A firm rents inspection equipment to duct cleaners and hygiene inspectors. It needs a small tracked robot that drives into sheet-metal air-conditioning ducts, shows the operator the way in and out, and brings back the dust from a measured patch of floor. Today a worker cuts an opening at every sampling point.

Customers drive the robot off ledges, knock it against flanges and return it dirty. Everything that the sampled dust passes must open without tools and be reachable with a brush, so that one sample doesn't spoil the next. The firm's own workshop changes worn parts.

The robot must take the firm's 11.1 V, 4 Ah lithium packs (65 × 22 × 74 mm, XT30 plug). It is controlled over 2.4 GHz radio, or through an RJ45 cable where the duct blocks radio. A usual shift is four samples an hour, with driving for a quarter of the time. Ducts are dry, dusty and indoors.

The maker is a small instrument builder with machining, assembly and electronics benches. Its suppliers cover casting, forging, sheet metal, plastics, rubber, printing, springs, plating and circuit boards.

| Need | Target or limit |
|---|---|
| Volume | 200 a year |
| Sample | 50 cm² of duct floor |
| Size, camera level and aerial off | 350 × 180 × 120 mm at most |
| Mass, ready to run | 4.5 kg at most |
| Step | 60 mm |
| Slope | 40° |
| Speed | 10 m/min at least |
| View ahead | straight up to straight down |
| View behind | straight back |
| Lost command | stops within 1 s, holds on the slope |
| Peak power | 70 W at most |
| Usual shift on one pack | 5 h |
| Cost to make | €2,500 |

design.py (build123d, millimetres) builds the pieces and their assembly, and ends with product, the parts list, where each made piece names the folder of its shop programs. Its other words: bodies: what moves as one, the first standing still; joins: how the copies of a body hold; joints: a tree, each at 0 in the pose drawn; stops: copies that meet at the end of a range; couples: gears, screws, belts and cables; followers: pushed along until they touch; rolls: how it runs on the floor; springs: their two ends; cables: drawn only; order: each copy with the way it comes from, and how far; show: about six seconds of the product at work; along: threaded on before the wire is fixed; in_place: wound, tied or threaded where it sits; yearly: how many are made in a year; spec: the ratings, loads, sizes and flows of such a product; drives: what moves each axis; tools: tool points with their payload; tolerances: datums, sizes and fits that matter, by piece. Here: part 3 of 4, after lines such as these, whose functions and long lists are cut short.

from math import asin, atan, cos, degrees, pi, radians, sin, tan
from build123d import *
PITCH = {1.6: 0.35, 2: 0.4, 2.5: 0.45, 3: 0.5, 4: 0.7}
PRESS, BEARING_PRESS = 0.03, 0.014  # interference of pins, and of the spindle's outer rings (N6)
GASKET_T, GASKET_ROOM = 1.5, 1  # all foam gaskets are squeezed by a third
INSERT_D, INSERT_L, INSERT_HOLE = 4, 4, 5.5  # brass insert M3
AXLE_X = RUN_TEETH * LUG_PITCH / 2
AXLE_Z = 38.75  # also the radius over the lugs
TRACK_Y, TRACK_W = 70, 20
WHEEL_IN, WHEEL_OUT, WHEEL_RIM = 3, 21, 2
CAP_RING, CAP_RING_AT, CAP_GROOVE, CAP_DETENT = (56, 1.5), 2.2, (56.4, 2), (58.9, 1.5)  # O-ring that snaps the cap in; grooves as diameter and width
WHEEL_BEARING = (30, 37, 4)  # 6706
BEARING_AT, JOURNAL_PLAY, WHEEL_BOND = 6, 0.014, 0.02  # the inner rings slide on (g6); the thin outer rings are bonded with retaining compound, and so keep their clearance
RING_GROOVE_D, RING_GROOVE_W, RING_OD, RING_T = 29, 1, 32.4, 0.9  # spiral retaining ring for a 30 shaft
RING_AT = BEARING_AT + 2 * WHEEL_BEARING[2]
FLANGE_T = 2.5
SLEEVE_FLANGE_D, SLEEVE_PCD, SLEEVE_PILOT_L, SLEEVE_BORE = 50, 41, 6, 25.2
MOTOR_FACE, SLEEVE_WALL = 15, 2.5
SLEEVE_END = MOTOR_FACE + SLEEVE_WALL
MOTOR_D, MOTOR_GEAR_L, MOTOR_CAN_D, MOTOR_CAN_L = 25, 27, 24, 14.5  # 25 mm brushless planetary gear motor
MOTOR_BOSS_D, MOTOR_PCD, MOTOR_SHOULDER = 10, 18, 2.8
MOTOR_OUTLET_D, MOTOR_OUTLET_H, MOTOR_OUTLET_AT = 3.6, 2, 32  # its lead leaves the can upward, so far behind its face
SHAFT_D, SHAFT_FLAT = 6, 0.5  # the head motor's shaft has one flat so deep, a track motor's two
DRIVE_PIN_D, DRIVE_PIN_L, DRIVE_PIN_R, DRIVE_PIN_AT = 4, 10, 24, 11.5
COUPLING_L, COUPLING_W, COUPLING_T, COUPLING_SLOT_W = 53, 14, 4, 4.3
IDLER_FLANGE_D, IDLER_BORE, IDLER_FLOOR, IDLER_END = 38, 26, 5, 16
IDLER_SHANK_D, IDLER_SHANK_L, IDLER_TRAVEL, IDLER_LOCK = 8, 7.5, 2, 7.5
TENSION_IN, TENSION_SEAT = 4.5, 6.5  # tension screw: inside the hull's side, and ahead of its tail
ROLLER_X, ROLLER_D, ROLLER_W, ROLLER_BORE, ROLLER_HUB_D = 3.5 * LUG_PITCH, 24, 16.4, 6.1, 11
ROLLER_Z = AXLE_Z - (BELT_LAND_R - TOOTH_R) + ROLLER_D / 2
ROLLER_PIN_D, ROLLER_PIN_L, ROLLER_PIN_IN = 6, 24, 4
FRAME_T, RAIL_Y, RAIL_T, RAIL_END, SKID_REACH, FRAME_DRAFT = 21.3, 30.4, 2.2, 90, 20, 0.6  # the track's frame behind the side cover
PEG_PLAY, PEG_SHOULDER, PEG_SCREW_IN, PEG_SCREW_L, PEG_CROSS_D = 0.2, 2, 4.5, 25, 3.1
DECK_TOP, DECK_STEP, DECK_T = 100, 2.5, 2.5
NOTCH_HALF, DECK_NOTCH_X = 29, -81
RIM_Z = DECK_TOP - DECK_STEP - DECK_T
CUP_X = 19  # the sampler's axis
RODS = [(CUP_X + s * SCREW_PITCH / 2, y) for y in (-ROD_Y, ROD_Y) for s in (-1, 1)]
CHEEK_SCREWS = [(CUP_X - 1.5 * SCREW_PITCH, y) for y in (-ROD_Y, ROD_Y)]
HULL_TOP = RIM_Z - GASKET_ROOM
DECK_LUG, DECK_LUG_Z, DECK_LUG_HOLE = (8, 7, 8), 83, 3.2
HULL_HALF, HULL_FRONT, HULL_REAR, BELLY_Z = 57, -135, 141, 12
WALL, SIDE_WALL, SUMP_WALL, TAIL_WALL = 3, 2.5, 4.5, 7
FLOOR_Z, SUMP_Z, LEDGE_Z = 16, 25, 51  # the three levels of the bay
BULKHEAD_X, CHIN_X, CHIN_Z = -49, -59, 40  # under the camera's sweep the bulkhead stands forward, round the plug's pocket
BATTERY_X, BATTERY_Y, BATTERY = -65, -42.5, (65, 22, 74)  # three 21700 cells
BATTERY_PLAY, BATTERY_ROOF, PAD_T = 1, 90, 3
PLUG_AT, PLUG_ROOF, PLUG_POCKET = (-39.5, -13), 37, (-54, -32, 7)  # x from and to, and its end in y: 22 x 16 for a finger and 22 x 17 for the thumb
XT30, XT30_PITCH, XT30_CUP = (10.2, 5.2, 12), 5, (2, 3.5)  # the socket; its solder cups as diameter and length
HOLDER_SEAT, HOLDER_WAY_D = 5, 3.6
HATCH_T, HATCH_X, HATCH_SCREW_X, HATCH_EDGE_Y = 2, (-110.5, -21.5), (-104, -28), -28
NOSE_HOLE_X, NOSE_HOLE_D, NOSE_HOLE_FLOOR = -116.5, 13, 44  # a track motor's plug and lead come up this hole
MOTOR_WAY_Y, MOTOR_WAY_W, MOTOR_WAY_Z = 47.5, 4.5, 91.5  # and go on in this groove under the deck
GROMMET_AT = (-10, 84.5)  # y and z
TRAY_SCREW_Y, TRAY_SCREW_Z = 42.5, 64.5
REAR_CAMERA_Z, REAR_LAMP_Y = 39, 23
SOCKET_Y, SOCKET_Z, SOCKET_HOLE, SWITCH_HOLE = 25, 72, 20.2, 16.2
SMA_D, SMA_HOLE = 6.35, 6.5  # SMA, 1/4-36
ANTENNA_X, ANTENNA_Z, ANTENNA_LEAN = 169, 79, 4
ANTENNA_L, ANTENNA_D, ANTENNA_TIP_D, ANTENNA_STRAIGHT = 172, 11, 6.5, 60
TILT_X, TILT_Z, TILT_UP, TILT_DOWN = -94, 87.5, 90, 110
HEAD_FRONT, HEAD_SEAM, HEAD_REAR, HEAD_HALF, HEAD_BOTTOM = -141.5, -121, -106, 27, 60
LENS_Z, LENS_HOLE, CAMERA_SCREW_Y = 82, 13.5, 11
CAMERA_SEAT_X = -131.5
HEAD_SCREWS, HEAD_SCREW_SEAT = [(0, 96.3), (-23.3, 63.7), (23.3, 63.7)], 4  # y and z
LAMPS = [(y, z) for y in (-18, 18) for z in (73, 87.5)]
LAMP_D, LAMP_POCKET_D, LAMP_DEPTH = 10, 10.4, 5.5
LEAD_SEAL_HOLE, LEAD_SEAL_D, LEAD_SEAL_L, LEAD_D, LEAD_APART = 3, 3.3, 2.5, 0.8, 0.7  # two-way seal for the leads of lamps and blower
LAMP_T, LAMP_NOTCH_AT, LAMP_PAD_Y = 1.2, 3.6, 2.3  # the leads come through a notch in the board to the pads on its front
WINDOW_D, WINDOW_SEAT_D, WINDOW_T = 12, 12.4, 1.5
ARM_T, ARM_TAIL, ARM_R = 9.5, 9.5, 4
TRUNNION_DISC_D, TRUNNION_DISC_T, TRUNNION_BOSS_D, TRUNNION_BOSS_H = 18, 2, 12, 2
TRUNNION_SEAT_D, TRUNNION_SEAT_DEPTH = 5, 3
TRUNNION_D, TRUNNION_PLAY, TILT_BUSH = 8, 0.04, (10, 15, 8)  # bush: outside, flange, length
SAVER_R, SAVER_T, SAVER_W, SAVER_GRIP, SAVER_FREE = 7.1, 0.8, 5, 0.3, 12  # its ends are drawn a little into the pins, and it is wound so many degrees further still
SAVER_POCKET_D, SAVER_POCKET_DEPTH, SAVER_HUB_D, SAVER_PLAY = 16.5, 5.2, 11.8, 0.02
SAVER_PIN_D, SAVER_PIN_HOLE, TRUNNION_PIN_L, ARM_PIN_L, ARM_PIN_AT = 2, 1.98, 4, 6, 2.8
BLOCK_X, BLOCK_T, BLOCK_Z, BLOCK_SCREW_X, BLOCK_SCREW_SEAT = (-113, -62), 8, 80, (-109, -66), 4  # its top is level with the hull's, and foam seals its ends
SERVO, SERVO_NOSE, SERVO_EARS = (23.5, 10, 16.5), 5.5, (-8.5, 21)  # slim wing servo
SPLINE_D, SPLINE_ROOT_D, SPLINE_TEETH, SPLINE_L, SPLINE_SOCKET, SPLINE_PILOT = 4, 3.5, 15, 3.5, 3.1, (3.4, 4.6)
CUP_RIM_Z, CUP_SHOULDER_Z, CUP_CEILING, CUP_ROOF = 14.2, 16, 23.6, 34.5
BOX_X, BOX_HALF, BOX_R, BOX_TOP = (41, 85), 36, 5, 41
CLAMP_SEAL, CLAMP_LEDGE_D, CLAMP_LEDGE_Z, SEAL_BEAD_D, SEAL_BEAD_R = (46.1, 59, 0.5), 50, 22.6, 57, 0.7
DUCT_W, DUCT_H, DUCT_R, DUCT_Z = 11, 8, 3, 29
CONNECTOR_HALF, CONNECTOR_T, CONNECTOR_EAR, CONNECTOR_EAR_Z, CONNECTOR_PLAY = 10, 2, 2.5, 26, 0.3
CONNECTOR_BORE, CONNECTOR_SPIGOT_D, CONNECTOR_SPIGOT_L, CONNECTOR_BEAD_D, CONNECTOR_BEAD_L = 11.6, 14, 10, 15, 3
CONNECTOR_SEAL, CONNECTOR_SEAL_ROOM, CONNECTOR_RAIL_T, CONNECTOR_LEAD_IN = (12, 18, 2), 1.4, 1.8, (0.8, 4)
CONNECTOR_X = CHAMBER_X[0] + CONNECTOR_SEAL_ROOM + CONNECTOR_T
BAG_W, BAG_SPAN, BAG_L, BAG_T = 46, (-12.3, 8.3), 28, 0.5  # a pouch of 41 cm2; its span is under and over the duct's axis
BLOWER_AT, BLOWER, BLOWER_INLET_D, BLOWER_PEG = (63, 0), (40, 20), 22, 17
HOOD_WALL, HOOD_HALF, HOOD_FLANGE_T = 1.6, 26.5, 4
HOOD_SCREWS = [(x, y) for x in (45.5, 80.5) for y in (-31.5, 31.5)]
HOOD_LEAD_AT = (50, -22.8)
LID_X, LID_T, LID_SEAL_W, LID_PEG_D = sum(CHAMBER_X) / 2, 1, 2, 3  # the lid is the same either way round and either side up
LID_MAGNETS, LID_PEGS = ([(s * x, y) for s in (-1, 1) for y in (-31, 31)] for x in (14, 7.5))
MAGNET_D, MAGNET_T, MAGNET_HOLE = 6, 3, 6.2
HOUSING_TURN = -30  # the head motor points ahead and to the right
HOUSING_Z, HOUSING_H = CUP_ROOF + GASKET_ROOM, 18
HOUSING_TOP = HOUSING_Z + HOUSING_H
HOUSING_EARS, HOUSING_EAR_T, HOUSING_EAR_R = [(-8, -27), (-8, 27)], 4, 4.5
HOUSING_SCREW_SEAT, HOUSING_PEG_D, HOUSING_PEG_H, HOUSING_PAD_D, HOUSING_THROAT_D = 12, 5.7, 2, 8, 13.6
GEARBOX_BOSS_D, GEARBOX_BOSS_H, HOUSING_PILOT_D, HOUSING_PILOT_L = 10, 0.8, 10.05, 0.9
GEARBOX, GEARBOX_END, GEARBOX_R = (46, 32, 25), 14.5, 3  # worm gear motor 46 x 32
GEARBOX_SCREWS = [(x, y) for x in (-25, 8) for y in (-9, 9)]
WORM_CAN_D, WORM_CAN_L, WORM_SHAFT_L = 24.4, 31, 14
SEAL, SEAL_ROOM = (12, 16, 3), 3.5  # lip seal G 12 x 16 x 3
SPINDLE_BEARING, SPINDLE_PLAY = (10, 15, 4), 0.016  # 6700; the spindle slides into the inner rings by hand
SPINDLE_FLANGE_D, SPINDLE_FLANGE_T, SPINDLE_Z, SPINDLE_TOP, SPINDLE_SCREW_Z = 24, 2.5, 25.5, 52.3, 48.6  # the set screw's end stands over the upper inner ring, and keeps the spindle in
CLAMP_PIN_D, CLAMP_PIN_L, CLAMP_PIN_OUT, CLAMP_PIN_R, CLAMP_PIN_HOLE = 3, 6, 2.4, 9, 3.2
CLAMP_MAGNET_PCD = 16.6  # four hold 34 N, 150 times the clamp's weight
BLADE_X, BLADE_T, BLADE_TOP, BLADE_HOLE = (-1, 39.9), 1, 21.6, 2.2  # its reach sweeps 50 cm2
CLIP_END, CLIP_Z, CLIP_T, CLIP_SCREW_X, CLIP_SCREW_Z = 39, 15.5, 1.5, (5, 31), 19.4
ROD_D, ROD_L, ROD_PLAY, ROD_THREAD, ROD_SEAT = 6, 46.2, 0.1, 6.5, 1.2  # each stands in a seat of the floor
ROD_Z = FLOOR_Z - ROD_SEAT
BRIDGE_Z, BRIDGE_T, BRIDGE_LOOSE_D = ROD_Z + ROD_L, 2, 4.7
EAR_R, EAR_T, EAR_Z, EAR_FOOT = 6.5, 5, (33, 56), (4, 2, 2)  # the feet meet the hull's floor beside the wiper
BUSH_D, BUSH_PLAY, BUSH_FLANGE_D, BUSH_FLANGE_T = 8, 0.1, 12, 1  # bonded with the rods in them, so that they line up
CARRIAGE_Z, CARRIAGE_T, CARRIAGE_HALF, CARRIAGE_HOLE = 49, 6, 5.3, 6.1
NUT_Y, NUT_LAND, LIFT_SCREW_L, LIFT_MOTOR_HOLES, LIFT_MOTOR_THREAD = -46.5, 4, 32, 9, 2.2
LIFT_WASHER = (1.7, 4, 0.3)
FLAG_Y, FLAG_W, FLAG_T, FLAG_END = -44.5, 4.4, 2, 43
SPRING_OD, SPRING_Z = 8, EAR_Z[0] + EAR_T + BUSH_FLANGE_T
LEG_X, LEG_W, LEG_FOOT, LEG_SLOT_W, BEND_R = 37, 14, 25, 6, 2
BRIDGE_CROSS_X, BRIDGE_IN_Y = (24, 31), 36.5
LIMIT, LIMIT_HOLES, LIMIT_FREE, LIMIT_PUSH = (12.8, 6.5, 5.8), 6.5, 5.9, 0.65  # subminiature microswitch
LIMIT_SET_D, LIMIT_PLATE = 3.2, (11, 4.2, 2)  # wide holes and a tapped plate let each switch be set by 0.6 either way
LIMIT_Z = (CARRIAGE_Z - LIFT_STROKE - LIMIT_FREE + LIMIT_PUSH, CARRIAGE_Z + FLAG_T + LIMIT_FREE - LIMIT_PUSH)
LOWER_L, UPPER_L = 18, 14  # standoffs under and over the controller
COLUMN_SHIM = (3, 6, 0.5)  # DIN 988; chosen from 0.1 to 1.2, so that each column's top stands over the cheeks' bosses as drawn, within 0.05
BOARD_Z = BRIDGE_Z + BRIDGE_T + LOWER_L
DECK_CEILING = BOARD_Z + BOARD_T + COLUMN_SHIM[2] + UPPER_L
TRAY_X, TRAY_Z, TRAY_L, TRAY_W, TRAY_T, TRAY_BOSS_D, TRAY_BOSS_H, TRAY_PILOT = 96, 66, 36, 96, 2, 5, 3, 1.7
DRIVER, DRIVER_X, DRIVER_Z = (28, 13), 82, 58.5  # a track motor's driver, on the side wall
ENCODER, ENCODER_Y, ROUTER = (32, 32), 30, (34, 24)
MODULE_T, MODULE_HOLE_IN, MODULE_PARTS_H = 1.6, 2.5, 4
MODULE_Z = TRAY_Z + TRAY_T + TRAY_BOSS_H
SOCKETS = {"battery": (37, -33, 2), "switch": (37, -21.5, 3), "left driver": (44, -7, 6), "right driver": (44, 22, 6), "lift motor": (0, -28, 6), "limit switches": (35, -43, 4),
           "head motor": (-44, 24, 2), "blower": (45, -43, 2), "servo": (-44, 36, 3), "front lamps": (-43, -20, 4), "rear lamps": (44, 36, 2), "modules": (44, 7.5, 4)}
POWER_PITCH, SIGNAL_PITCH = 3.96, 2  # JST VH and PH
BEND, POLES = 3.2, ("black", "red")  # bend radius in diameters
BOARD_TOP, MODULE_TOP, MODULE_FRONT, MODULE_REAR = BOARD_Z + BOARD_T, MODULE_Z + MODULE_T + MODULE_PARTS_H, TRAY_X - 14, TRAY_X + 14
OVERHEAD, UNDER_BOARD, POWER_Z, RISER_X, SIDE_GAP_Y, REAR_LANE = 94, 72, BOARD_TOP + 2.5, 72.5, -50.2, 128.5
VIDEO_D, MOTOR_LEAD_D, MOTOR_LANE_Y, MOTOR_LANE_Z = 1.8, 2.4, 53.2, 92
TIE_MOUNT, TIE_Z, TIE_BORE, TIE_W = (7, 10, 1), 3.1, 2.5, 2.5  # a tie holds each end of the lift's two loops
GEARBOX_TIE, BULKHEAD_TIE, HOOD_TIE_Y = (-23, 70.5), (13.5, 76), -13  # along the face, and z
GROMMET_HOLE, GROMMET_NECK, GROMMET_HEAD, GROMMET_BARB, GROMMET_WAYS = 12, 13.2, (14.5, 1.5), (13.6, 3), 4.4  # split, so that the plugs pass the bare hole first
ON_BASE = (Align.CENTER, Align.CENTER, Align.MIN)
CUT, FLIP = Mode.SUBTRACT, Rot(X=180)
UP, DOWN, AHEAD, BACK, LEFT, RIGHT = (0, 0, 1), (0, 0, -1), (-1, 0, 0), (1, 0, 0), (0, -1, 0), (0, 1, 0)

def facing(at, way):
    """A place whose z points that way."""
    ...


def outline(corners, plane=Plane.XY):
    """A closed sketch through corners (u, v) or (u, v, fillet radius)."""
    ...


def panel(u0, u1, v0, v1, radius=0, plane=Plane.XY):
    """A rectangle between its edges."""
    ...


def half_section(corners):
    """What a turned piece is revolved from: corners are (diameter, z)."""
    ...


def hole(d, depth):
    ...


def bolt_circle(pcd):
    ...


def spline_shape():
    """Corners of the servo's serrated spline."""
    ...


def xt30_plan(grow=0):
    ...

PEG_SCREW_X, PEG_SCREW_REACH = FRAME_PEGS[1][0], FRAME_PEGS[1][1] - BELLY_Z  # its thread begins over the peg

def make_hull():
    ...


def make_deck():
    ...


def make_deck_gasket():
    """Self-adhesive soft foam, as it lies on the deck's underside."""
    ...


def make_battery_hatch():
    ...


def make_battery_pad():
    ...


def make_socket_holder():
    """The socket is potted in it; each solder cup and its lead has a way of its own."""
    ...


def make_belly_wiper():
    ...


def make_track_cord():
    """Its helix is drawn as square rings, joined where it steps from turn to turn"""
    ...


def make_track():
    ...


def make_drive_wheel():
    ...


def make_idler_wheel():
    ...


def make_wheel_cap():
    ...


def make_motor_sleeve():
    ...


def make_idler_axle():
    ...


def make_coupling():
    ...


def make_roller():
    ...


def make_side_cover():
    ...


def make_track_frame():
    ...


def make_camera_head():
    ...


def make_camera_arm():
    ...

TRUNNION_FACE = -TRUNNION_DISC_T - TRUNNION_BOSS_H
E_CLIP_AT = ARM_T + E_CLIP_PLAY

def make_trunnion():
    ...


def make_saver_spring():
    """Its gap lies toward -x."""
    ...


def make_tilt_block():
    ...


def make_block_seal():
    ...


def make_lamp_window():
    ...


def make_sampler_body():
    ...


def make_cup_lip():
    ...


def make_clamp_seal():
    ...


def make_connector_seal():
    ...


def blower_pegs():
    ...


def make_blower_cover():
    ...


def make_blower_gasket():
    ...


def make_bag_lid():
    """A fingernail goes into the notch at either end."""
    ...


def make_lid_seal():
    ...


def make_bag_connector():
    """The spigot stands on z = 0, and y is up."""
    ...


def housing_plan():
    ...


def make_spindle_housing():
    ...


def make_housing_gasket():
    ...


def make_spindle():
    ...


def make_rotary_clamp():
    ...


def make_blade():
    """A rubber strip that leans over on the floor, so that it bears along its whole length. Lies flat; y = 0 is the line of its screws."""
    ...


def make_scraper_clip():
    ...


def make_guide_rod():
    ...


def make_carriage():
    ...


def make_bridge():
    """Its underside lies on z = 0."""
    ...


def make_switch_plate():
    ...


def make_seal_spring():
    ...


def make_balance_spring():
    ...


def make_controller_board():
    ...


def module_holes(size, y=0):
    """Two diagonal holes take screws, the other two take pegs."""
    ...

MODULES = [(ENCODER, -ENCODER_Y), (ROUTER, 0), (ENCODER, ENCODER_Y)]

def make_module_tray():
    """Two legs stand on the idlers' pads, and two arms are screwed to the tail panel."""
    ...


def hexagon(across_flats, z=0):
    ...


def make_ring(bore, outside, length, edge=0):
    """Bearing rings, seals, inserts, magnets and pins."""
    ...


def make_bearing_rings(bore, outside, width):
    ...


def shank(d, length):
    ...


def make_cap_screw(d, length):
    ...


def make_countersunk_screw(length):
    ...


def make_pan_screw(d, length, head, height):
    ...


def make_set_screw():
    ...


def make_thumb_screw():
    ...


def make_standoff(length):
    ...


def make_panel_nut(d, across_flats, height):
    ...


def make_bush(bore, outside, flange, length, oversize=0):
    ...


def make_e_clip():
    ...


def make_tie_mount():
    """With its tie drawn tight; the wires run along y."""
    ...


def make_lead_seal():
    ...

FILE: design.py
def make_grommet():
    """Its slits close in the hole, and are left out"""
    with BuildPart() as grommet:
        (head, top), (barb, nose), d = GROMMET_HEAD, GROMMET_BARB, GROMMET_NECK
        revolve(half_section([(VIDEO_D, top), (head, top, 0.8), (head, 0), (d, 0), (d, -WALL), (barb, -WALL), (GROMMET_HOLE - 1, -WALL - nose), (VIDEO_D, -WALL - nose)]), Axis.Z)
        with GridLocations(GROMMET_WAYS, GROMMET_WAYS, 2, 2):
            Hole(LEAD_D / 2)
    return grommet.part


def make_o_ring(bore, cord):
    with BuildPart() as ring:
        Torus((bore + cord) / 2, cord / 2)
    return ring.part

def make_d_shaft(start, flat_from, end, flats=1):
    with BuildPart() as shaft:
        revolve(half_section([(0, start), (SHAFT_D, start), (SHAFT_D, end - 0.4), (SHAFT_D - 0.8, end), (0, end)]), Axis.Z)
        with Locations((0, 0, flat_from)), PolarLocations(SHAFT_D / 2 - SHAFT_FLAT, flats):
            Box(SHAFT_D, SHAFT_D, end, align=(Align.MIN, Align.CENTER, Align.MIN), mode=CUT)
    return shaft.part


def make_track_motor():
    can, back = -MOTOR_GEAR_L, -MOTOR_GEAR_L - MOTOR_CAN_L
    with BuildPart() as motor:
        revolve(half_section([(SHAFT_D + 0.05, 2), (MOTOR_BOSS_D, 2), (MOTOR_BOSS_D, 0), (MOTOR_D - 0.6, 0), (MOTOR_D, -0.3), (MOTOR_D, can), (MOTOR_CAN_D, can), (MOTOR_CAN_D, back + 0.5),
                              (MOTOR_CAN_D - 1, back), (0, back), (0, -10), (SHAFT_D + 0.05, -10)]), Axis.Z)
        with Locations(*bolt_circle(MOTOR_PCD)):
            add(hole(3, 6), mode=CUT)
        with Locations(facing((0, MOTOR_CAN_D / 2 + MOTOR_OUTLET_H, -MOTOR_OUTLET_AT), RIGHT)):
            add(hole(MOTOR_OUTLET_D, MOTOR_OUTLET_H + 1))
    return motor.part


def make_motor_driver():
    """Its back is z = 0, and its two sockets open toward +y."""
    length, width = DRIVER
    with BuildPart() as driver:
        with BuildSketch():
            RectangleRounded(length, width, 1)
        extrude(amount=MODULE_T)
        with Locations((0, 0, MODULE_T)):
            Box(6, 6, 1, align=ON_BASE)
            with Locations((0, width / 2)), GridLocations(length - 10, 0, 2, 1):
                Box(9, 5, MODULE_PARTS_H, align=(Align.CENTER, Align.MAX, Align.MIN))
    return driver.part


def make_head_motor():
    length, _, height = GEARBOX
    with BuildPart() as motor:
        extrude(housing_plan(), height)
        add(hole(GEARBOX_BOSS_D, GEARBOX_BOSS_H))
        with Locations(facing((GEARBOX_END - length, 0, height / 2), BACK)):
            add(hole(WORM_CAN_D, WORM_CAN_L).fuse(hole(10, WORM_CAN_L + 2.4)))
        with Locations(*[(GEARBOX_END - length - WORM_CAN_L - 2, y, height / 2) for y in (-8, 8)]):  # solder tags
            Box(4, 0.5, 2.8)
        with Locations((0, 0, height - 2)):
            add(hole(SHAFT_D + 0.05, height), mode=CUT)
        with Locations(*[(x, y, 5) for x, y in GEARBOX_SCREWS]):
            add(hole(3, 5), mode=CUT)
    return motor.part


def make_lift_motor():
    with BuildPart() as motor:
        Box(12, 10, 9, align=ON_BASE)
        with BuildSketch(Plane.XY.offset(9)):
            Circle(6)
            Rectangle(12, 10, mode=Mode.INTERSECT)
        extrude(amount=15)
        with Locations((0, 0, 24)):  # encoder board and magnet
            Box(12, 10, 3, align=ON_BASE)
            Cylinder(4.5, 7, align=ON_BASE)
        with Locations((0, 0, 6)):
            add(hole(4.05, 6), mode=CUT)
        with Locations((0, 0, LIFT_MOTOR_THREAD)), GridLocations(LIFT_MOTOR_HOLES, 0, 2, 1):
            add(hole(1.6, LIFT_MOTOR_THREAD), mode=CUT)
    return motor.part


def make_lift_screw():
    with BuildPart() as screw:
        revolve(half_section([*shank(4, LIFT_SCREW_L), (4, 6), (0, 6)]), Axis.Z)
    return screw.part


def make_servo():
    length, width, height = SERVO
    with BuildPart() as servo:
        extrude(panel(-SERVO_NOSE, length - SERVO_NOSE, -width / 2, width / 2, 1), -height)
        extrude(panel(SERVO_EARS[0] - 2.2, SERVO_EARS[1] + 2.2, -3.5, 3.5, 1), -1.5)
        add(hole(SPLINE_D + 0.1, 5), mode=CUT)
        with Locations(*[(x, 0) for x in SERVO_EARS]):
            Hole(1.1)
    return servo.part


def make_servo_output():
    with BuildPart() as output:
        add(hole(SPLINE_D, 5))
        extrude(outline(spline_shape()), SPLINE_L, dir=UP)
        with Locations((0, 0, SPLINE_L)):
            add(hole(2, 5), mode=CUT)
    return output.part


def make_camera():
    """Sensor board, holder and M12 x 0.5 lens; the holder's face is z = 0."""
    with BuildPart() as camera:
        revolve(half_section([(0, 0), (12, 0), (12, 10), (13, 10.5), (13, 15.2), (12.2, 15.6), (10, 15.6), (5, 16.5, 6), (0, 16.5)]), Axis.Z)
        extrude(panel(-7, 7, -7, 7, 1), -6)
        extrude(panel(-CAMERA_SCREW_Y - 2.5, CAMERA_SCREW_Y + 2.5, -2.5, 2.5, 2.5), -3)
        extrude(panel(-8, 8, -8, 8, 1, Plane.XY.offset(-6)), -1.6)
        with GridLocations(2 * CAMERA_SCREW_Y, 0, 2, 1):
            Hole(1.1)
    return camera.part


def make_lamp():
    with BuildPart() as lamp:
        revolve(half_section([(0, 0), (LAMP_D, 0), (LAMP_D, LAMP_T), (4, LAMP_T), (4, 1.8), (3.2, 1.8), (3.2, 3.6, 1.5), (0, 3.6)]), Axis.Z)
        extrude(panel(LAMP_NOTCH_AT - LEAD_SEAL_HOLE / 2, LAMP_D, -LEAD_SEAL_HOLE / 2, LEAD_SEAL_HOLE / 2, LEAD_SEAL_HOLE / 2), LAMP_T, mode=CUT)
        with Locations((LAMP_NOTCH_AT - 0.3, 0, LAMP_T)), GridLocations(0, 2 * LAMP_PAD_Y, 1, 2):  # the pads, with their solder
            Box(1.4, 1.2, 0.8, align=ON_BASE)
    return lamp.part


def make_blower():
    size, height = BLOWER
    with BuildPart() as blower:
        extrude(panel(-size / 2, size / 2, -size / 2, size / 2, 3), height)
        with BuildSketch(Plane.XY.offset(1)):
            Circle(17.5)
            add(panel(0, 17, 0, size))
        extrude(amount=height - 2, mode=CUT)
        Cylinder(BLOWER_INLET_D / 2, 2, mode=CUT)
        with Locations((0, 0, height - 1)):  # the motor over the wheel, and its shaft
            add(hole(24, height - 10).fuse(hole(4, height - 5)))
        with Locations(*[(x - BLOWER_AT[0], y - BLOWER_AT[1]) for x, y in blower_pegs()]):
            Hole(1.45)
    return blower.part


def make_blower_wheel():
    with BuildPart() as wheel:
        revolve(half_section([(0, 2), (15, 2), (15, 7.6), (32, 7.6), (32, 8.4), (4.1, 8.4), (4.1, 4), (0, 4)]), Axis.Z)
        with Locations((0, 0, 5)), PolarLocations(13, 13):
            Box(5.5, 0.6, 5.6, rotation=(0, 0, 25))
    return wheel.part


def make_bag():
    """A pouch, whose elastic neck lies behind the spigot's bead."""
    t, neck, bead, wall, (low, high) = BAG_T, CONNECTOR_SPIGOT_D - 0.3, CONNECTOR_SPIGOT_L - CONNECTOR_BEAD_L, CONNECTOR_SPIGOT_L + 0.5, BAG_SPAN
    with BuildPart() as bag:
        extrude(panel(-BAG_W / 2, BAG_W / 2, low, high, 5, Plane.XY.offset(wall)), BAG_L - wall)
        extrude(panel(t - BAG_W / 2, BAG_W / 2 - t, low + t, high - t, 5 - t, Plane.XY.offset(wall + t)), BAG_L - wall - 2 * t, mode=CUT)
        revolve(half_section([(0, 1), (neck + 2 * t, 1), (neck + 2 * t, bead - 0.5), (CONNECTOR_BEAD_D + 2 * t, bead), (CONNECTOR_BEAD_D + 2 * t, wall), (0, wall)]), Axis.Z)
        revolve(half_section([(0, 1), (neck, 1), (neck, bead - 0.2), (CONNECTOR_BEAD_D, bead + 0.4), (CONNECTOR_BEAD_D, wall + t), (0, wall + t)]), Axis.Z, mode=CUT)
    return bag.part


def make_limit_switch():
    length, height, thick = LIMIT
    with BuildPart() as switch:
        extrude(panel(-length / 2, length / 2, -1.5, height - 1.5), thick)
        with Locations(*[(x, -3.25, thick / 2) for x in (-5.08, 0, 5.08)]):
            Box(1.2, 3.5, 0.5)
        with Locations(facing((-1.5, height - 1.5, thick / 2), RIGHT)):
            add(hole(1.7, 2), mode=CUT)
        with Locations(facing((-1.5, height - 2.5, thick / 2), RIGHT)):
            add(hole(2.6, 1.3), mode=CUT)
        with GridLocations(LIMIT_HOLES, 0, 2, 1):
            Hole(1.05)
    return switch.part


def make_limit_plunger():
    """Its tip is z = 0."""
    with BuildPart() as plunger:
        revolve(half_section([(0, 0), (1.6, 0), (1.6, -1.9), (2.4, -1.9), (2.4, -2.5), (0, -2.5)]), Axis.Z)
    return plunger.part


def make_battery():
    with BuildPart() as battery:
        with BuildSketch():
            SlotOverall(*BATTERY[:2])
        extrude(amount=BATTERY[2])
        fillet(battery.edges().filter_by(Plane.XY), 1)
    return battery.part


def make_battery_socket():
    """XT30; its back is z = 0."""
    with BuildPart() as socket:
        extrude(xt30_plan(), -XT30[2])
        extrude(Pos(Z=-XT30[2]) * xt30_plan(-0.6), 6, mode=CUT)
        with GridLocations(XT30_PITCH, 0, 2, 1):
            Cylinder(XT30_CUP[0] / 2, XT30_CUP[1], align=ON_BASE)
    return socket.part


def make_battery_plug():
    with BuildPart() as plug:
        extrude(xt30_plan(), -9)
        extrude(xt30_plan(-0.6), 6)
    return plug.part


def make_module(size):
    with BuildPart() as module:
        with BuildSketch():
            RectangleRounded(*size, 1.5)
            with Locations(*sum(module_holes(size), [])):
                Circle(1.2, mode=CUT)
        extrude(amount=MODULE_T)
        with Locations((0, 0, MODULE_T)):  # processor under its shield, and a socket at each end
            Box(14, 14, MODULE_PARTS_H - 1, align=ON_BASE)
            with GridLocations(size[0] - 5, 0, 2, 1):
                Box(4, 12, MODULE_PARTS_H, align=ON_BASE)
    return module.part


def make_data_socket():
    with BuildPart() as socket:
        revolve(half_section([(0, 3), (23, 3), (24, 2.5), (24, 0), (20, 0), (20, -12), (18, -12), (18, -20), (0, -20)]), Axis.Z)
        with BuildSketch(Plane.XY.offset(3)):  # RJ45
            Rectangle(11.9, 6.9)
            Rectangle(4.1, 6.2, align=(Align.CENTER, Align.MAX))
        extrude(amount=-14, mode=CUT)
    return socket.part


def make_main_switch():
    with BuildPart() as switch:
        revolve(half_section([(0, 2), (12, 2), (12, 1.2), (12.6, 1.2), (12.6, 2), (16.4, 2), (18, 1), (18, 0), (16, 0), (16, -12), (14, -12), (14, -18), (0, -18)]), Axis.Z)
        with Locations((-3, 0, -20), (3, 0, -20)):
            Box(0.6, 2.8, 4)
    return switch.part


def make_antenna_socket():
    """SMA bulkhead jack; the panel's inner face is z = 0."""
    with BuildPart() as socket:
        Cylinder(SMA_D / 2, 11, align=ON_BASE)
        extrude(hexagon(8), -2)
        add(hole(3.5, 7))
    return socket.part


ANTENNA_REACH = ANTENNA_X - HULL_REAR - 2.5


def make_antenna_base():
    """The hinge is the origin; the SMA plug lies toward -z."""
    with BuildPart() as base:
        revolve(half_section([(SMA_D, -ANTENNA_REACH), (9.4, -ANTENNA_REACH), (10, 0.3 - ANTENNA_REACH), (10, 10 - ANTENNA_REACH), (9.2, 10.5 - ANTENNA_REACH), (9.8, 11 - ANTENNA_REACH), (9.8, -6), (0, -6),
                              (0, 6 - ANTENNA_REACH), (SMA_D, 6 - ANTENNA_REACH)]), Axis.Z)
        extrude(outline([(-4, -7), (4, -7), (4, 4, 3.9), (-4, 4, 3.9)], Plane.XZ), 2, both=True)
        Cylinder(1.5, 10, rotation=(90, 0, 0))
    return base.part


def make_antenna():
    r, tip = ANTENNA_D / 2, ANTENNA_TIP_D
    with BuildPart() as whip:
        revolve(half_section([(0, -r), (ANTENNA_D, -r, r - 0.5), (ANTENNA_D, ANTENNA_STRAIGHT), (tip, ANTENNA_L, tip / 2 - 0.3), (0, ANTENNA_L)]), Axis.Z)
        Box(2 * ANTENNA_D, 4, 9.4 + 2, mode=CUT)
        Cylinder(1.5, 2 * ANTENNA_D, rotation=(90, 0, 0), mode=CUT)
    return whip.part


# ---------------------------------------------------------------- where things lie
def hub(x, side, z=AXLE_Z):
    """On the hull's side, with z outward and y up."""
    return Plane(origin=(x, side * HULL_HALF, z), x_dir=(-side, 0, 0), z_dir=(0, side, 0)).location


def upright(at, way):
    """Facing ahead or back, with y up."""
    return Plane(origin=at, x_dir=(0, way[0], 0), z_dir=way).location


SIDES = (-1, 1)
DRIVE_HUBS, IDLER_HUBS = [hub(-AXLE_X, s) for s in SIDES], [hub(AXLE_X, s) for s in SIDES]
HUBS = DRIVE_HUBS + IDLER_HUBS
ROLLER_AT = [(x, s) for s in SIDES for x in (-ROLLER_X, ROLLER_X)]
WHEEL_BEARING_AT = [place * Pos(Z=BEARING_AT + k * WHEEL_BEARING[2]) for place in HUBS for k in (0, 1)]
PIVOT = Plane(origin=(TILT_X, 0, TILT_Z), x_dir=BACK, z_dir=LEFT).location  # z runs to the left
SERVO_AT = PIVOT * Pos(Z=-NOTCH_HALF - BLOCK_T)
TRUNNION_AT = PIVOT * Pos(Z=ARM_T - HEAD_HALF) * FLIP
CAMERA_AT = [upright((CAMERA_SEAT_X, 0, LENS_Z), AHEAD), upright((HULL_REAR - TAIL_WALL, 0, REAR_CAMERA_Z), BACK)]
FRONT_LAMP_AT = [upright((HEAD_FRONT, y, z), AHEAD) * Rot(Z=90 if z < LENS_Z else -90) for y, z in LAMPS]  # each notch points to the other lamp of its string
REAR_LAMP_AT = [upright((HULL_REAR, s * REAR_LAMP_Y, REAR_CAMERA_Z), BACK) * Rot(Z=90 + 90 * s) for s in SIDES]
LAMP_AT = FRONT_LAMP_AT + REAR_LAMP_AT
LAMP_SEAL_AT = [place * Pos(LAMP_NOTCH_AT, 0, -wall) for places, wall in ((FRONT_LAMP_AT, CAMERA_SEAT_X - HEAD_FRONT), (REAR_LAMP_AT, TAIL_WALL)) for place in places]
SAMPLER = Pos(CUP_X, 0)
HOUSING_AT = SAMPLER * Rot(Z=HOUSING_TURN)
SPINDLE_BEARING_AT = [SAMPLER * Pos(Z=HOUSING_Z + SEAL_ROOM + k * SPINDLE_BEARING[2]) for k in (0, 1)]
BLADE_AT = HOUSING_AT * Pos(0, BLADE_T / 2, CLIP_SCREW_Z) * Rot(X=90)
CONNECTOR_AT = SAMPLER * upright((CONNECTOR_X, 0, DUCT_Z), BACK)
HOLDER_AT = Pos(*PLUG_AT, PLUG_ROOF)
BLOWER_Z = BOX_TOP + GASKET_ROOM
BUSH_AT = [(RODS[:2], EAR_Z[0] + EAR_T, Rot()), (RODS[:2], EAR_Z[1], FLIP), (RODS[2:], EAR_Z[0] + EAR_T, Rot())]
LIMIT_AT = [SAMPLER * upright((LEG_X, FLAG_Y, z), BACK) * Rot(Z=turn) for z, turn in zip(LIMIT_Z, (0, 180))]
PLUNGER_AT = [place * Pos(-1.5, LIMIT_FREE - pushed, LIMIT[2] / 2) * Rot(X=-90) for place, pushed in zip(LIMIT_AT, (0, LIMIT_PUSH))]
DATA_AT, SWITCH_AT = upright((HULL_REAR, SOCKET_Y, SOCKET_Z), BACK), upright((HULL_REAR, -SOCKET_Y, SOCKET_Z), BACK)
SMA_AT = upright((HULL_REAR - WALL, 0, ANTENNA_Z), BACK)
ANTENNA_AT = Pos(ANTENNA_X, 0, ANTENNA_Z)
TIE_AT = [HOUSING_AT * Pos(GEARBOX_TIE[0], -GEARBOX[1] / 2, GEARBOX_TIE[1]) * Rot(X=90), upright((BULKHEAD_X + WALL, *BULKHEAD_TIE), BACK),
          SAMPLER * Pos(HOOD_LEAD_AT[0], HOOD_TIE_Y, BLOWER_Z + BLOWER[1] + HOOD_WALL), SAMPLER * Pos(sum(BRIDGE_CROSS_X) / 2, 0, BRIDGE_Z + BRIDGE_T)]

if __name__ == "__main__":
    track, cord, drive_wheel, idler_wheel, cap, sleeve, idler = (make() for make in (make_track, make_track_cord, make_drive_wheel, make_idler_wheel, make_wheel_cap, make_motor_sleeve, make_idler_axle))
    coupling, roller, frame, cover = make_coupling(), make_roller(), make_track_frame(), make_side_cover()
    track_motor, track_shaft, camera, lamp, window, rod = make_track_motor(), make_d_shaft(-10, MOTOR_SHOULDER, MOTOR_SHOULDER + COUPLING_T, 2), make_camera(), make_lamp(), make_lamp_window(), make_guide_rod()
    wheel_rings, spindle_rings, lead_seal = make_bearing_rings(*WHEEL_BEARING), make_bearing_rings(*SPINDLE_BEARING), make_lead_seal()
    sunk_8, sunk_10, insert, magnet = make_countersunk_screw(8), make_countersunk_screw(10), make_ring(3, INSERT_D, INSERT_L), make_ring(0, MAGNET_D, MAGNET_T, 0.2)
    m2_8, m3_8, m3_10, limit, plunger, encoder = make_cap_screw(2, 8), make_cap_screw(3, 8), make_cap_screw(3, 10), make_limit_switch(), make_limit_plunger(), make_module(ENCODER)
    assembly = Compound(children=[
        Location() * make_hull(),  # Hull-1
        Location() * make_deck(),  # Deck-1
        *[Pos(x, y, DECK_TOP) * sunk_8 for x, y in RODS],  # Deck screw
        *[Pos(x, y, DECK_TOP) * sunk_10 for x, y in CHEEK_SCREWS],  # Cheek screw
        *[facing((HULL_REAR, s * TRAY_SCREW_Y, DECK_LUG_Z), BACK) * m3_8 for s in SIDES],  # Tail screw
        Location() * make_deck_gasket(),  # Deck gasket-1
        # running gear
        *[hub(0, s) * Pos(Z=TRACK_Y - HULL_HALF) * track for s in SIDES],  # Track
        *[hub(0, s) * Pos(Z=TRACK_Y - HULL_HALF) * cord for s in SIDES],  # Track cord
        *[place * drive_wheel for place in DRIVE_HUBS],  # Drive wheel
        *[place * idler_wheel for place in IDLER_HUBS],  # Idler wheel
        *[place * Pos(Z=WHEEL_OUT) * cap for place in HUBS],  # Wheel cap
        *[place * Pos(Z=WHEEL_OUT - CAP_RING_AT) * make_o_ring(*CAP_RING) for place in HUBS],  # Cap O-ring
        *[place * wheel_rings[0] for place in WHEEL_BEARING_AT],  # Wheel bearing inner ring
        *[place * wheel_rings[1] for place in WHEEL_BEARING_AT],  # Wheel bearing outer ring
        *[place * Pos(Z=RING_AT) * make_ring(RING_GROOVE_D, RING_OD, RING_T) for place in HUBS],  # Retaining ring
        *[place * sleeve for place in DRIVE_HUBS],  # Motor sleeve
        *[place * Pos(x, y, FLANGE_T) * sunk_8 for place in DRIVE_HUBS for x, y in bolt_circle(SLEEVE_PCD)],  # Sleeve screw
        *[place * Pos(Z=MOTOR_FACE) * track_motor for place in DRIVE_HUBS],  # Track motor
        *[place * Pos(Z=MOTOR_FACE) * track_shaft for place in DRIVE_HUBS],  # Track motor shaft
        *[place * Pos(x, y, SLEEVE_END) * sunk_8 for place in DRIVE_HUBS for x, y in bolt_circle(MOTOR_PCD)],  # Track motor screw
        *[place * Pos(Z=MOTOR_FACE + MOTOR_SHOULDER) * coupling for place in DRIVE_HUBS],  # Coupling
        *[place * Pos(s * DRIVE_PIN_R, 0, DRIVE_PIN_AT) * make_ring(0, DRIVE_PIN_D, DRIVE_PIN_L, 0.4) for place in DRIVE_HUBS for s in SIDES],  # Drive pin
        *[place * idler for place in IDLER_HUBS],  # Idler axle
        *[place * Pos(0, s * IDLER_LOCK, IDLER_FLOOR) * make_cap_screw(4, 12) for place in IDLER_HUBS for s in SIDES],  # Idler lock bolt
        *[facing((HULL_REAR - TENSION_SEAT, s * (HULL_HALF - TENSION_IN), AXLE_Z), BACK) * make_cap_screw(3, 25) for s in SIDES],  # Tension screw
        *[hub(x, s, ROLLER_Z) * Pos(Z=0.3) * roller for x, s in ROLLER_AT],  # Roller
        *[hub(x, s, ROLLER_Z) * Pos(Z=-ROLLER_PIN_IN) * make_ring(0, ROLLER_PIN_D, ROLLER_PIN_L, 0.6) for x, s in ROLLER_AT],  # Roller pin
        *[hub(0, s) * frame for s in SIDES],  # Track frame
        *[hub(0, s) * Pos(Z=FRAME_T) * cover for s in SIDES],  # Side cover
        *[Pos(PEG_SCREW_X, s * (HULL_HALF - PEG_SCREW_IN), BELLY_Z) * FLIP * make_countersunk_screw(PEG_SCREW_L) for s in SIDES],  # Frame screw
        # cameras and lamps
        Location() * make_camera_head(),  # Camera head-1
        Location() * make_camera_arm(),  # Camera arm-1
        *[facing((HEAD_REAR - HEAD_SCREW_SEAT, y, z), BACK) * make_cap_screw(2.5, 16) for y, z in HEAD_SCREWS],  # Camera head screw
        *[place * camera for place in CAMERA_AT],  # Camera
        *[place * Pos(s * CAMERA_SCREW_Y, 0, -3) * FLIP * m2_8 for place in CAMERA_AT for s in SIDES],  # Camera screw
        *[place * Pos(Z=-LAMP_DEPTH) * lamp for place in LAMP_AT],  # LED lamp
        *[place * Pos(Z=-WINDOW_T) * window for place in LAMP_AT],  # Lamp window
        *[place * lead_seal for place in LAMP_SEAL_AT],  # Lead seal
        TRUNNION_AT * make_trunnion(),  # Trunnion-1
        TRUNNION_AT * Pos(Z=SAVER_POCKET_DEPTH / 2) * make_saver_spring(),  # Saver spring-1
        TRUNNION_AT * Pos(-SAVER_R, 0, -TRUNNION_DISC_T) * make_ring(0, SAVER_PIN_D, TRUNNION_PIN_L, 0.2),  # Trunnion pin-1
        TRUNNION_AT * Pos(-SAVER_R, 0, ARM_PIN_AT) * make_ring(0, SAVER_PIN_D, ARM_PIN_L, 0.2),  # Arm pin-1
        TRUNNION_AT * Pos(Z=E_CLIP_AT) * Rot(Z=180) * make_e_clip(),  # Trunnion clip-1
        TRUNNION_AT * Pos(Z=TRUNNION_FACE + TRUNNION_SEAT_DEPTH) * FLIP * make_pan_screw(2, 20, 4, 1.6),  # Spline screw-1
        Location() * make_tilt_block(),  # Tilt block-1
        *[upright((x, NOTCH_HALF + BLOCK_T / 2, (BLOCK_Z + HULL_TOP) / 2), way) * make_block_seal() for x, way in zip(BLOCK_X, (AHEAD, BACK))],  # Block seal
        PIVOT * Pos(Z=-NOTCH_HALF) * make_bush(TRUNNION_D, *TILT_BUSH, 2 * PRESS),  # Tilt bush-1
        *[Pos(x, NOTCH_HALF + BLOCK_T / 2, HULL_TOP - BLOCK_SCREW_SEAT) * make_cap_screw(3, 16) for x in BLOCK_SCREW_X],  # Tilt block screw
        SERVO_AT * make_servo(),  # Tilt servo-1
        SERVO_AT * make_servo_output(),  # Tilt servo output-1
        *[SERVO_AT * Pos(x, 0, -1.5) * FLIP * m2_8 for x in SERVO_EARS],  # Servo screw
        *[facing((x, *GROMMET_AT), way) * make_grommet() for x, way in ((BULKHEAD_X, AHEAD), (HEAD_REAR, BACK))],  # Grommet
        # sampler
        SAMPLER * make_sampler_body(),  # Sampler body-1
        SAMPLER * make_cup_lip(),  # Cup lip-1
        SAMPLER * Pos(Z=FLOOR_Z) * make_belly_wiper(),  # Belly wiper-1
        *[SAMPLER * Pos(x, y, BLOWER_Z - INSERT_L) * insert for x, y in HOOD_SCREWS],  # Insert
        *[HOUSING_AT * Pos(x, y, HOUSING_Z - INSERT_L) * insert for x, y in HOUSING_EARS],  # Insert
        SAMPLER * Pos(Z=BOX_TOP) * make_blower_gasket(),  # Blower gasket-1
        SAMPLER * Pos(*BLOWER_AT, BLOWER_Z) * make_blower(),  # Blower-1
        SAMPLER * Pos(*BLOWER_AT, BLOWER_Z) * make_blower_wheel(),  # Blower wheel-1
        SAMPLER * Pos(Z=BLOWER_Z) * make_blower_cover(),  # Blower cover-1
        *[SAMPLER * Pos(*HOOD_LEAD_AT, BLOWER_Z + BLOWER[1] - 0.4) * Rot(Z=90) * lead_seal],  # Lead seal
        *[SAMPLER * Pos(x, y, BLOWER_Z + HOOD_FLANGE_T) * m3_8 for x, y in HOOD_SCREWS],  # Blower cover screw
        CONNECTOR_AT * make_bag_connector(),  # Bag connector-1
        CONNECTOR_AT * Pos(Z=-CONNECTOR_T - CONNECTOR_SEAL[2]) * make_connector_seal(),  # Connector seal-1
        CONNECTOR_AT * make_bag(),  # Dust bag-1
        SAMPLER * Pos(LID_X, 0, CUP_SHOULDER_Z - LID_T) * make_bag_lid(),  # Bag lid-1
        SAMPLER * Pos(Z=CUP_SHOULDER_Z + GASKET_ROOM - GASKET_T) * make_lid_seal(),  # Lid seal-1
        *[SAMPLER * Pos(LID_X + x, y, CUP_SHOULDER_Z) * magnet for x, y in LID_MAGNETS],  # Magnet
        HOUSING_AT * Pos(Z=CUP_ROOF) * make_housing_gasket(),  # Housing gasket-1
        HOUSING_AT * Pos(Z=HOUSING_Z) * make_spindle_housing(),  # Spindle housing-1
        *[HOUSING_AT * Pos(x, y, HOUSING_Z + HOUSING_EAR_T) * m3_8 for x, y in HOUSING_EARS],  # Housing screw
        SAMPLER * Pos(Z=HOUSING_Z) * make_ring(*SEAL, 0.3),  # Spindle seal-1
        *[place * spindle_rings[0] for place in SPINDLE_BEARING_AT],  # Spindle bearing inner ring
        *[place * spindle_rings[1] for place in SPINDLE_BEARING_AT],  # Spindle bearing outer ring
        HOUSING_AT * Pos(Z=HOUSING_TOP) * make_head_motor(),  # Head motor-1
        HOUSING_AT * Pos(Z=HOUSING_TOP) * FLIP * make_d_shaft(2 - GEARBOX[2], 2, WORM_SHAFT_L),  # Head motor shaft-1
        *[HOUSING_AT * Pos(x, y, HOUSING_Z + HOUSING_SCREW_SEAT) * FLIP * m3_10 for x, y in GEARBOX_SCREWS],  # Head motor screw
        HOUSING_AT * Pos(Z=SPINDLE_Z) * make_spindle(),  # Spindle-1
        HOUSING_AT * facing((SHAFT_D / 2 - SHAFT_FLAT + 3, 0, SPINDLE_SCREW_Z), BACK) * make_set_screw(),  # Spindle set screw-1
        HOUSING_AT * make_rotary_clamp(),  # Rotary clamp-1
        SAMPLER * Pos(Z=CLAMP_LEDGE_Z) * make_clamp_seal(),  # Clamp seal-1
        *[HOUSING_AT * Pos(x, y, SPINDLE_Z - MAGNET_T) * magnet for x, y in bolt_circle(CLAMP_MAGNET_PCD)],  # Magnet
        HOUSING_AT * Pos(-CLAMP_PIN_R, 0, SPINDLE_Z + CLAMP_PIN_OUT - CLAMP_PIN_L) * make_ring(0, CLAMP_PIN_D, CLAMP_PIN_L, 0.3),  # Clamp pin-1
        BLADE_AT * make_blade(),  # Blade-1
        BLADE_AT * Pos(Z=BLADE_T) * make_scraper_clip(),  # Scraper clip-1
        *[BLADE_AT * Pos(x, 0, BLADE_T + CLIP_T) * m2_8 for x in CLIP_SCREW_X],  # Clip screw
        # lift
        *[Pos(x, y, ROD_Z) * rod for x, y in RODS],  # Guide rod
        *[Pos(x, y, BELLY_Z) * FLIP * sunk_8 for x, y in RODS],  # Rod screw

        *[Pos(x, y, z) * turn * make_bush(ROD_D, BUSH_D, BUSH_FLANGE_D, EAR_T + BUSH_FLANGE_T) for rods, z, turn in BUSH_AT for x, y in rods],  # Guide bush
        *[Pos(x, y, SPRING_Z) * make_seal_spring() for x, y in RODS[:2]],  # Seal spring
        *[Pos(x, y, SPRING_Z) * make_balance_spring() for x, y in RODS[2:]],  # Balance spring
        SAMPLER * Pos(Z=CARRIAGE_Z) * make_carriage(),  # Carriage-1
        SAMPLER * Pos(Z=BRIDGE_Z) * make_bridge(),  # Bridge-1
        SAMPLER * Pos(0, NUT_Y, BRIDGE_Z + BRIDGE_T) * make_lift_motor(),  # Lift motor-1
        SAMPLER * Pos(0, NUT_Y, BRIDGE_Z + BRIDGE_T) * make_lift_screw(),  # Lift screw-1
        *[SAMPLER * Pos(s * LIFT_MOTOR_HOLES / 2, NUT_Y, BRIDGE_Z) * FLIP * make_ring(*LIFT_WASHER) for s in SIDES],  # Lift motor washer
        *[SAMPLER * Pos(s * LIFT_MOTOR_HOLES / 2, NUT_Y, BRIDGE_Z - LIFT_WASHER[2]) * FLIP * make_cap_screw(1.6, 4) for s in SIDES],  # Lift motor screw
        *[place * limit for place in LIMIT_AT],  # Limit switch
        *[place * plunger for place in PLUNGER_AT],  # Limit switch plunger
        *[place * Pos(Z=-BRIDGE_T - LIMIT_PLATE[2]) * make_switch_plate() for place in LIMIT_AT],  # Switch plate
        *[place * Pos(s * LIMIT_HOLES / 2, 0, LIMIT[2]) * make_cap_screw(2, 10) for place in LIMIT_AT for s in SIDES],  # Limit switch screw
        # electrics
        *[Pos(x, y, BRIDGE_Z + BRIDGE_T) * make_standoff(LOWER_L) for x, y in RODS],  # Lower standoff
        SAMPLER * Pos(Z=BOARD_Z) * make_controller_board(),  # Controller board-1
        *[Pos(x, y, BOARD_TOP) * make_ring(*COLUMN_SHIM) for x, y in RODS],  # Column shim
        *[Pos(x, y, DECK_CEILING - UPPER_L) * make_standoff(UPPER_L) for x, y in RODS],  # Upper standoff
        *[place * make_tie_mount() for place in TIE_AT],  # Tie mount
        Pos(TRAY_X, 0, TRAY_Z) * make_module_tray(),  # Module tray-1
        *[facing((HULL_REAR, s * TRAY_SCREW_Y, TRAY_SCREW_Z), BACK) * make_pan_screw(2.9, 9.5, 5.5, 2.4) for s in SIDES],  # Tray screw
        *[hub(DRIVER_X, s, DRIVER_Z) * Pos(Z=-SIDE_WALL) * Rot(Y=180) * make_motor_driver() for s in SIDES],  # Motor driver
        *[Pos(TRAY_X, s * ENCODER_Y, MODULE_Z) * encoder for s in SIDES],  # Video encoder
        Pos(TRAY_X, 0, MODULE_Z) * make_module(ROUTER),  # Radio module-1
        *[Pos(TRAY_X + x, y, MODULE_Z + MODULE_T) * make_pan_screw(2.2, 6.5, 4.2, 1.8) for module in MODULES for x, y in module_holes(*module)[0]],  # Module screw
        Pos(BATTERY_X, BATTERY_Y, BELLY_Z + HATCH_T) * make_battery(),  # Battery-1
        Pos(BATTERY_X - 6, BATTERY_Y, BATTERY_ROOF - PAD_T) * make_battery_pad(),  # Battery pad-1
        HOLDER_AT * make_socket_holder(),  # Socket holder-1
        HOLDER_AT * Pos(Z=HOLDER_SEAT) * make_battery_socket(),  # Battery socket-1
        HOLDER_AT * Pos(Z=HOLDER_SEAT - XT30[2]) * make_battery_plug(),  # Battery plug-1
        Pos(Z=BELLY_Z) * make_battery_hatch(),  # Battery hatch-1
        *[Pos(x, BATTERY_Y, BELLY_Z) * FLIP * make_thumb_screw() for x in HATCH_SCREW_X],  # Thumb screw
        DATA_AT * make_data_socket(),  # Data socket-1
        DATA_AT * Pos(Z=-WALL - 4) * make_panel_nut(20, 24, 4),  # Data socket nut-1
        SWITCH_AT * make_main_switch(),  # Main switch-1
        SWITCH_AT * Pos(Z=-WALL - 3) * make_panel_nut(16, 19, 3),  # Switch nut-1
        SMA_AT * make_antenna_socket(),  # Antenna socket-1
        SMA_AT * Pos(Z=WALL) * make_panel_nut(SMA_D, 8, 2),  # Antenna socket nut-1
        ANTENNA_AT * Rot(Y=90) * make_antenna_base(),  # Antenna base-1
        ANTENNA_AT * Rot(Y=ANTENNA_LEAN) * make_antenna(),  # Antenna-1
    ])


# ---------------------------------------------------------------- the product
def made(folder, material, finish, **more):
    return {"folder": folder, "material": material, "finish": finish, **more}


def unit(name, material, finish, grams, *threads, **more):
    return {"bought": name, "material": material, "finish": finish, "grams": grams, **({"threads": list(threads)} if threads else {}), **more}


def thread(male, d, start, end, pitch=None):
    return {"male": male, "d": d, "pitch": pitch or PITCH[d], "from": list(start), "to": list(end)}


def copies(piece, *numbers):
    return [f"{piece}-{n}" for n in numbers]


def pair(k):
    """The numbers of the k-th two copies."""
    return 2 * k - 1, 2 * k


def put(names, way=None, travel=30):
    return {"put": [names] if isinstance(names, str) else names, **({"from": list(way), "travel": travel} if way else {})}


def along(names, *moves):
    return {"put": [names] if isinstance(names, str) else names, "path": [list(move) for move in moves]}


def hinge(name, moves, at, axis, on="hull", **more):
    return {"name": name, "type": "hinge", "on": on, "moves": moves, "at": list(at), "axis": list(axis), **more}


def slide(name, moves, at, axis, travel, on="hull", **more):
    return {"name": name, "type": "slide", "on": on, "moves": moves, "at": list(at), "axis": list(axis), "range": list(travel), **more}


def band(size, *at):
    """The tolerance of the round face through that point, on its size as drawn."""
    return {"features": [{"at": [round(v, 3) for v in at], "size": size}]}


def rings(bearing, k):
    return [f"{bearing} bearing inner ring-{k}", f"{bearing} bearing outer ring-{k}"]


def wheel_steps(k):
    """Wheel k with its bearings, built aside and then slid on."""
    out = (LEFT, RIGHT)[(k - 1) % 2]
    pins = [put(copies("Drive pin", *pair(k)), out, 15)] if k <= 2 else []
    return [{"group": f"wheel {k}", "steps": [put(WHEELS[k]), *[put(rings("Wheel", n), out, 20) for n in pair(k)], *pins]},
            put(f"@wheel {k}", out), {"put": [f"Retaining ring-{k}"], "in_place": "opened"}]


def side_steps(k):
    """The running gear of the left (1) or right (2) side."""
    out, inward, four = (LEFT, RIGHT)[k - 1], (RIGHT, LEFT)[k - 1], range(4 * k - 3, 4 * k + 1)
    return [{"group": f"drive {k}", "steps": [put(f"Motor sleeve-{k}"), put([f"Track motor-{k}", f"Track motor shaft-{k}"], inward), put(copies("Track motor screw", *four), out, 15)]},
            put(f"@drive {k}", out, 70), put(copies("Sleeve screw", *four), out, 25),
            put(f"Idler axle-{k}", out, 20), put(f"Tension screw-{k}", BACK), put(copies("Idler lock bolt", *pair(k)), out),
            *wheel_steps(k), *wheel_steps(k + 2), put(f"Coupling-{k}", out, 15),
            put(copies("Roller pin", *pair(k)), out), put(copies("Roller", *pair(k)), out),
            {"group": f"track {k}", "steps": [put(f"Track cord-{k}"), {"put": [f"Track-{k}"], "in_place": "poured"}]},  # pressed and cured round its cord
            put(f"@track {k}", out),  # with the idler slid forward, which is then drawn back and locked through its wheel's bore
            *[step for n in (k, k + 2) for step in ({"group": f"cap {n}", "steps": [put(f"Wheel cap-{n}"), put(f"Cap O-ring-{n}", inward, 10)]}, put(f"@cap {n}", out, 10))],
            {"group": f"side {k}", "steps": [put(f"Track frame-{k}"), put(f"Side cover-{k}", out, 10)]}, put(f"@side {k}", out, 35), put(f"Frame screw-{k}", DOWN)]


ALUMINIUM, STEEL, DARK, BLACK, GREY = "aluminium 6061-T6", "free-cutting steel 11SMnPb30", "#161618 anodised", "#1e1f22 anodised", "#7d8884 anodised"
TRACK_MOTOR = "brushless planetary gear motor 25 mm, 12 V, 66 rpm, 0.73 N m, 91:1, Hall sensors"
HEAD_MOTOR = "worm gear motor 12 V 100 rpm, 0.18 N m, 46 x 32, shaft 6 mm, suppression capacitors"
LIFT_MOTOR = "micro metal gear motor N20, 12 V, 100 rpm, 0.03 N m, 150:1, encoder, M4 lead screw shaft, suppression capacitors"
TILT_SERVO = "wing servo 23.5 x 10 x 16.5, 5 V, metal gears, 270 deg, 0.28 N m, potentiometer"
FAN = "turbine blower fan 40 x 40 x 20, brushless motor with driver, 12 V 18 W, 45000 rpm, 3.4 kPa"
LIMIT_SWITCH = "subminiature microswitch 12.8 x 6.5 x 5.8, 3 A 125 V"
WHIP = "dipole antenna 2.4 GHz 5 dBi, SMA plug, friction hinge"
BLACK_SCREW = {"finish": "blackened steel"}
KEY_WAY = (cos(radians(HOUSING_TURN)), sin(radians(HOUSING_TURN)), 0)
CLIP_SIDE = (sin(radians(HOUSING_TURN)), -cos(radians(HOUSING_TURN)), 0)
WHEEL_NAMES = ["left track", "right track", "left idler", "right idler"]
WHEELS = dict(enumerate([*copies("Drive wheel", 1, 2), *copies("Idler wheel", 1, 2)], 1))


# ---------------------------------------------------------------- wiring
def lead(d, colour, *runs):
    """Each run is a body and the corners that the lead is tied along on it; between two runs it hangs free."""
    through = []
    for body, *corners in runs:
        corners = [Vector(corner) for corner in corners]
        ways = [(b - a).normalized() for a, b in zip(corners, corners[1:])]
        stations = [(corners[0], ways[0])]
        for corner, before, after in zip(corners[1:], ways, ways[1:]):
            tangent = BEND * d * tan(radians(before.get_angle(after)) / 2)
            stations += [(corner - before * tangent, before), (corner + after * tangent, after)]
        through += [[body, [round(v, 2) for v in at], [round(v, 3) for v in way]] for at, way in stations + [(corners[-1], ways[-1])]]
    return {"d": d, "finish": f"{colour} plastic", "through": through}


def pin(socket, k=None, along=1):
    """Above pin k of a socket of the controller, whose row lies along x (0) or y (1); without k, above its middle."""
    x, y, ways = SOCKETS[socket]
    at = [CUP_X + x, y]
    at[along] += 0 if k is None else (k - (ways - 1) / 2) * (POWER_PITCH if socket in ("battery", "switch") else SIGNAL_PITCH)
    return at


def plugged(x, y, z=BOARD_TOP):
    """Over the top, and down into a socket."""
    return (x, y, OVERHEAD), (x, y, z)


def battery_leads(k):
    """The pack's own lead is 65 long. It lies in a loop under the hatch, and is lifted out with it, clear of finger and thumb."""
    s, (x, y), (u, v), back, (front, rear, end) = SIDES[k], pin("battery", k), PLUG_AT, PLUG_ROOF + HOLDER_SEAT, PLUG_POCKET
    u, low, inset = u + s * XT30_PITCH / 2, BELLY_Z + HATCH_T + 1.2, 2.5 - s
    pack = ("hull", (u, v, back - XT30[2] - 9), (u, v, low), (rear - inset - 1, end - inset, low), (front + inset, end - inset, low), (front + inset, BATTERY_Y + BATTERY[1] / 2, low))
    feed = ("hull", (u, v, back + XT30_CUP[1]), (u, v, UNDER_BOARD), (u + 22, y, UNDER_BOARD), (75.5, y, UNDER_BOARD), (75.5, y, POWER_Z), (x, y, POWER_Z))
    return [lead(1.8, POLES[k], run) for run in (pack, feed)]


def switch_lead(k):
    """To the outer ways of a three-way plug. Its middle way is empty, so that neither this plug nor the battery's closes a circuit on the other's socket."""
    (x, y), tag = pin("switch", 2 * k), -SOCKET_Y + 3 * SIDES[k]
    return lead(1.8, "red", ("hull", (HULL_REAR - 21, tag, SOCKET_Z + 1.4), (HULL_REAR - 21, tag, 83), (100, y, POWER_Z), (x, y, POWER_Z)))


def track_leads(s, socket):
    """From the motor to its driver, and from the driver to the controller."""
    (x, y), way, lane, wall, top = pin(socket), s * (MOTOR_WAY_Y - 1), s * MOTOR_LANE_Y, s * (HULL_HALF - SIDE_WALL - 3.5), DRIVER_Z + DRIVER[1] / 2
    outlet, riser, groove = (hub(-AXLE_X, s) * Pos(0, MOTOR_CAN_D / 2 + MOTOR_OUTLET_H, MOTOR_FACE - MOTOR_OUTLET_AT)).position, NOSE_HOLE_X - 2.5, RIM_Z - MOTOR_LEAD_D / 2 - 0.1
    motor = ("hull", outlet, outlet + (0, 0, 6), (riser, way, 76), (riser, way, groove), (-26, way, groove), (-12, lane, MOTOR_LANE_Z),
             (DRIVER_X - 6, lane, MOTOR_LANE_Z), (DRIVER_X + 9, wall, 78), (DRIVER_X + 9, wall, top))
    return [lead(MOTOR_LEAD_D, "black", motor), lead(1.2, "grey", ("hull", (RISER_X, wall, top), (RISER_X, wall, UNDER_BOARD - 2.5), (RISER_X, y, UNDER_BOARD - 2.5), (RISER_X, y, OVERHEAD), *plugged(x, y)))]


def limit_lead(k):
    (x, y), tag_x, tag_y = pin("limit switches", k, 0), CUP_X + LEG_X + LIMIT[2] / 2, FLAG_Y - 5.08 * (k % 2)
    start = [(tag_x, tag_y, LIMIT_Z[1] + 5), (tag_x, tag_y, 66)] if k < 2 else [(tag_x, tag_y, LIMIT_Z[0] - 5), (tag_x, tag_y, 20), (tag_x + 7, tag_y, 20), (tag_x + 7, tag_y, 66)]
    return lead(0.9, "white", ("hull", *start, (x, SIDE_GAP_Y, 77), (x, SIDE_GAP_Y, OVERHEAD), *plugged(x, y)))


def tied(k, across, *along):
    """Places on the line through tie k."""
    return [(TIE_AT[k] * Pos(across, y, TIE_Z)).position for y in along]
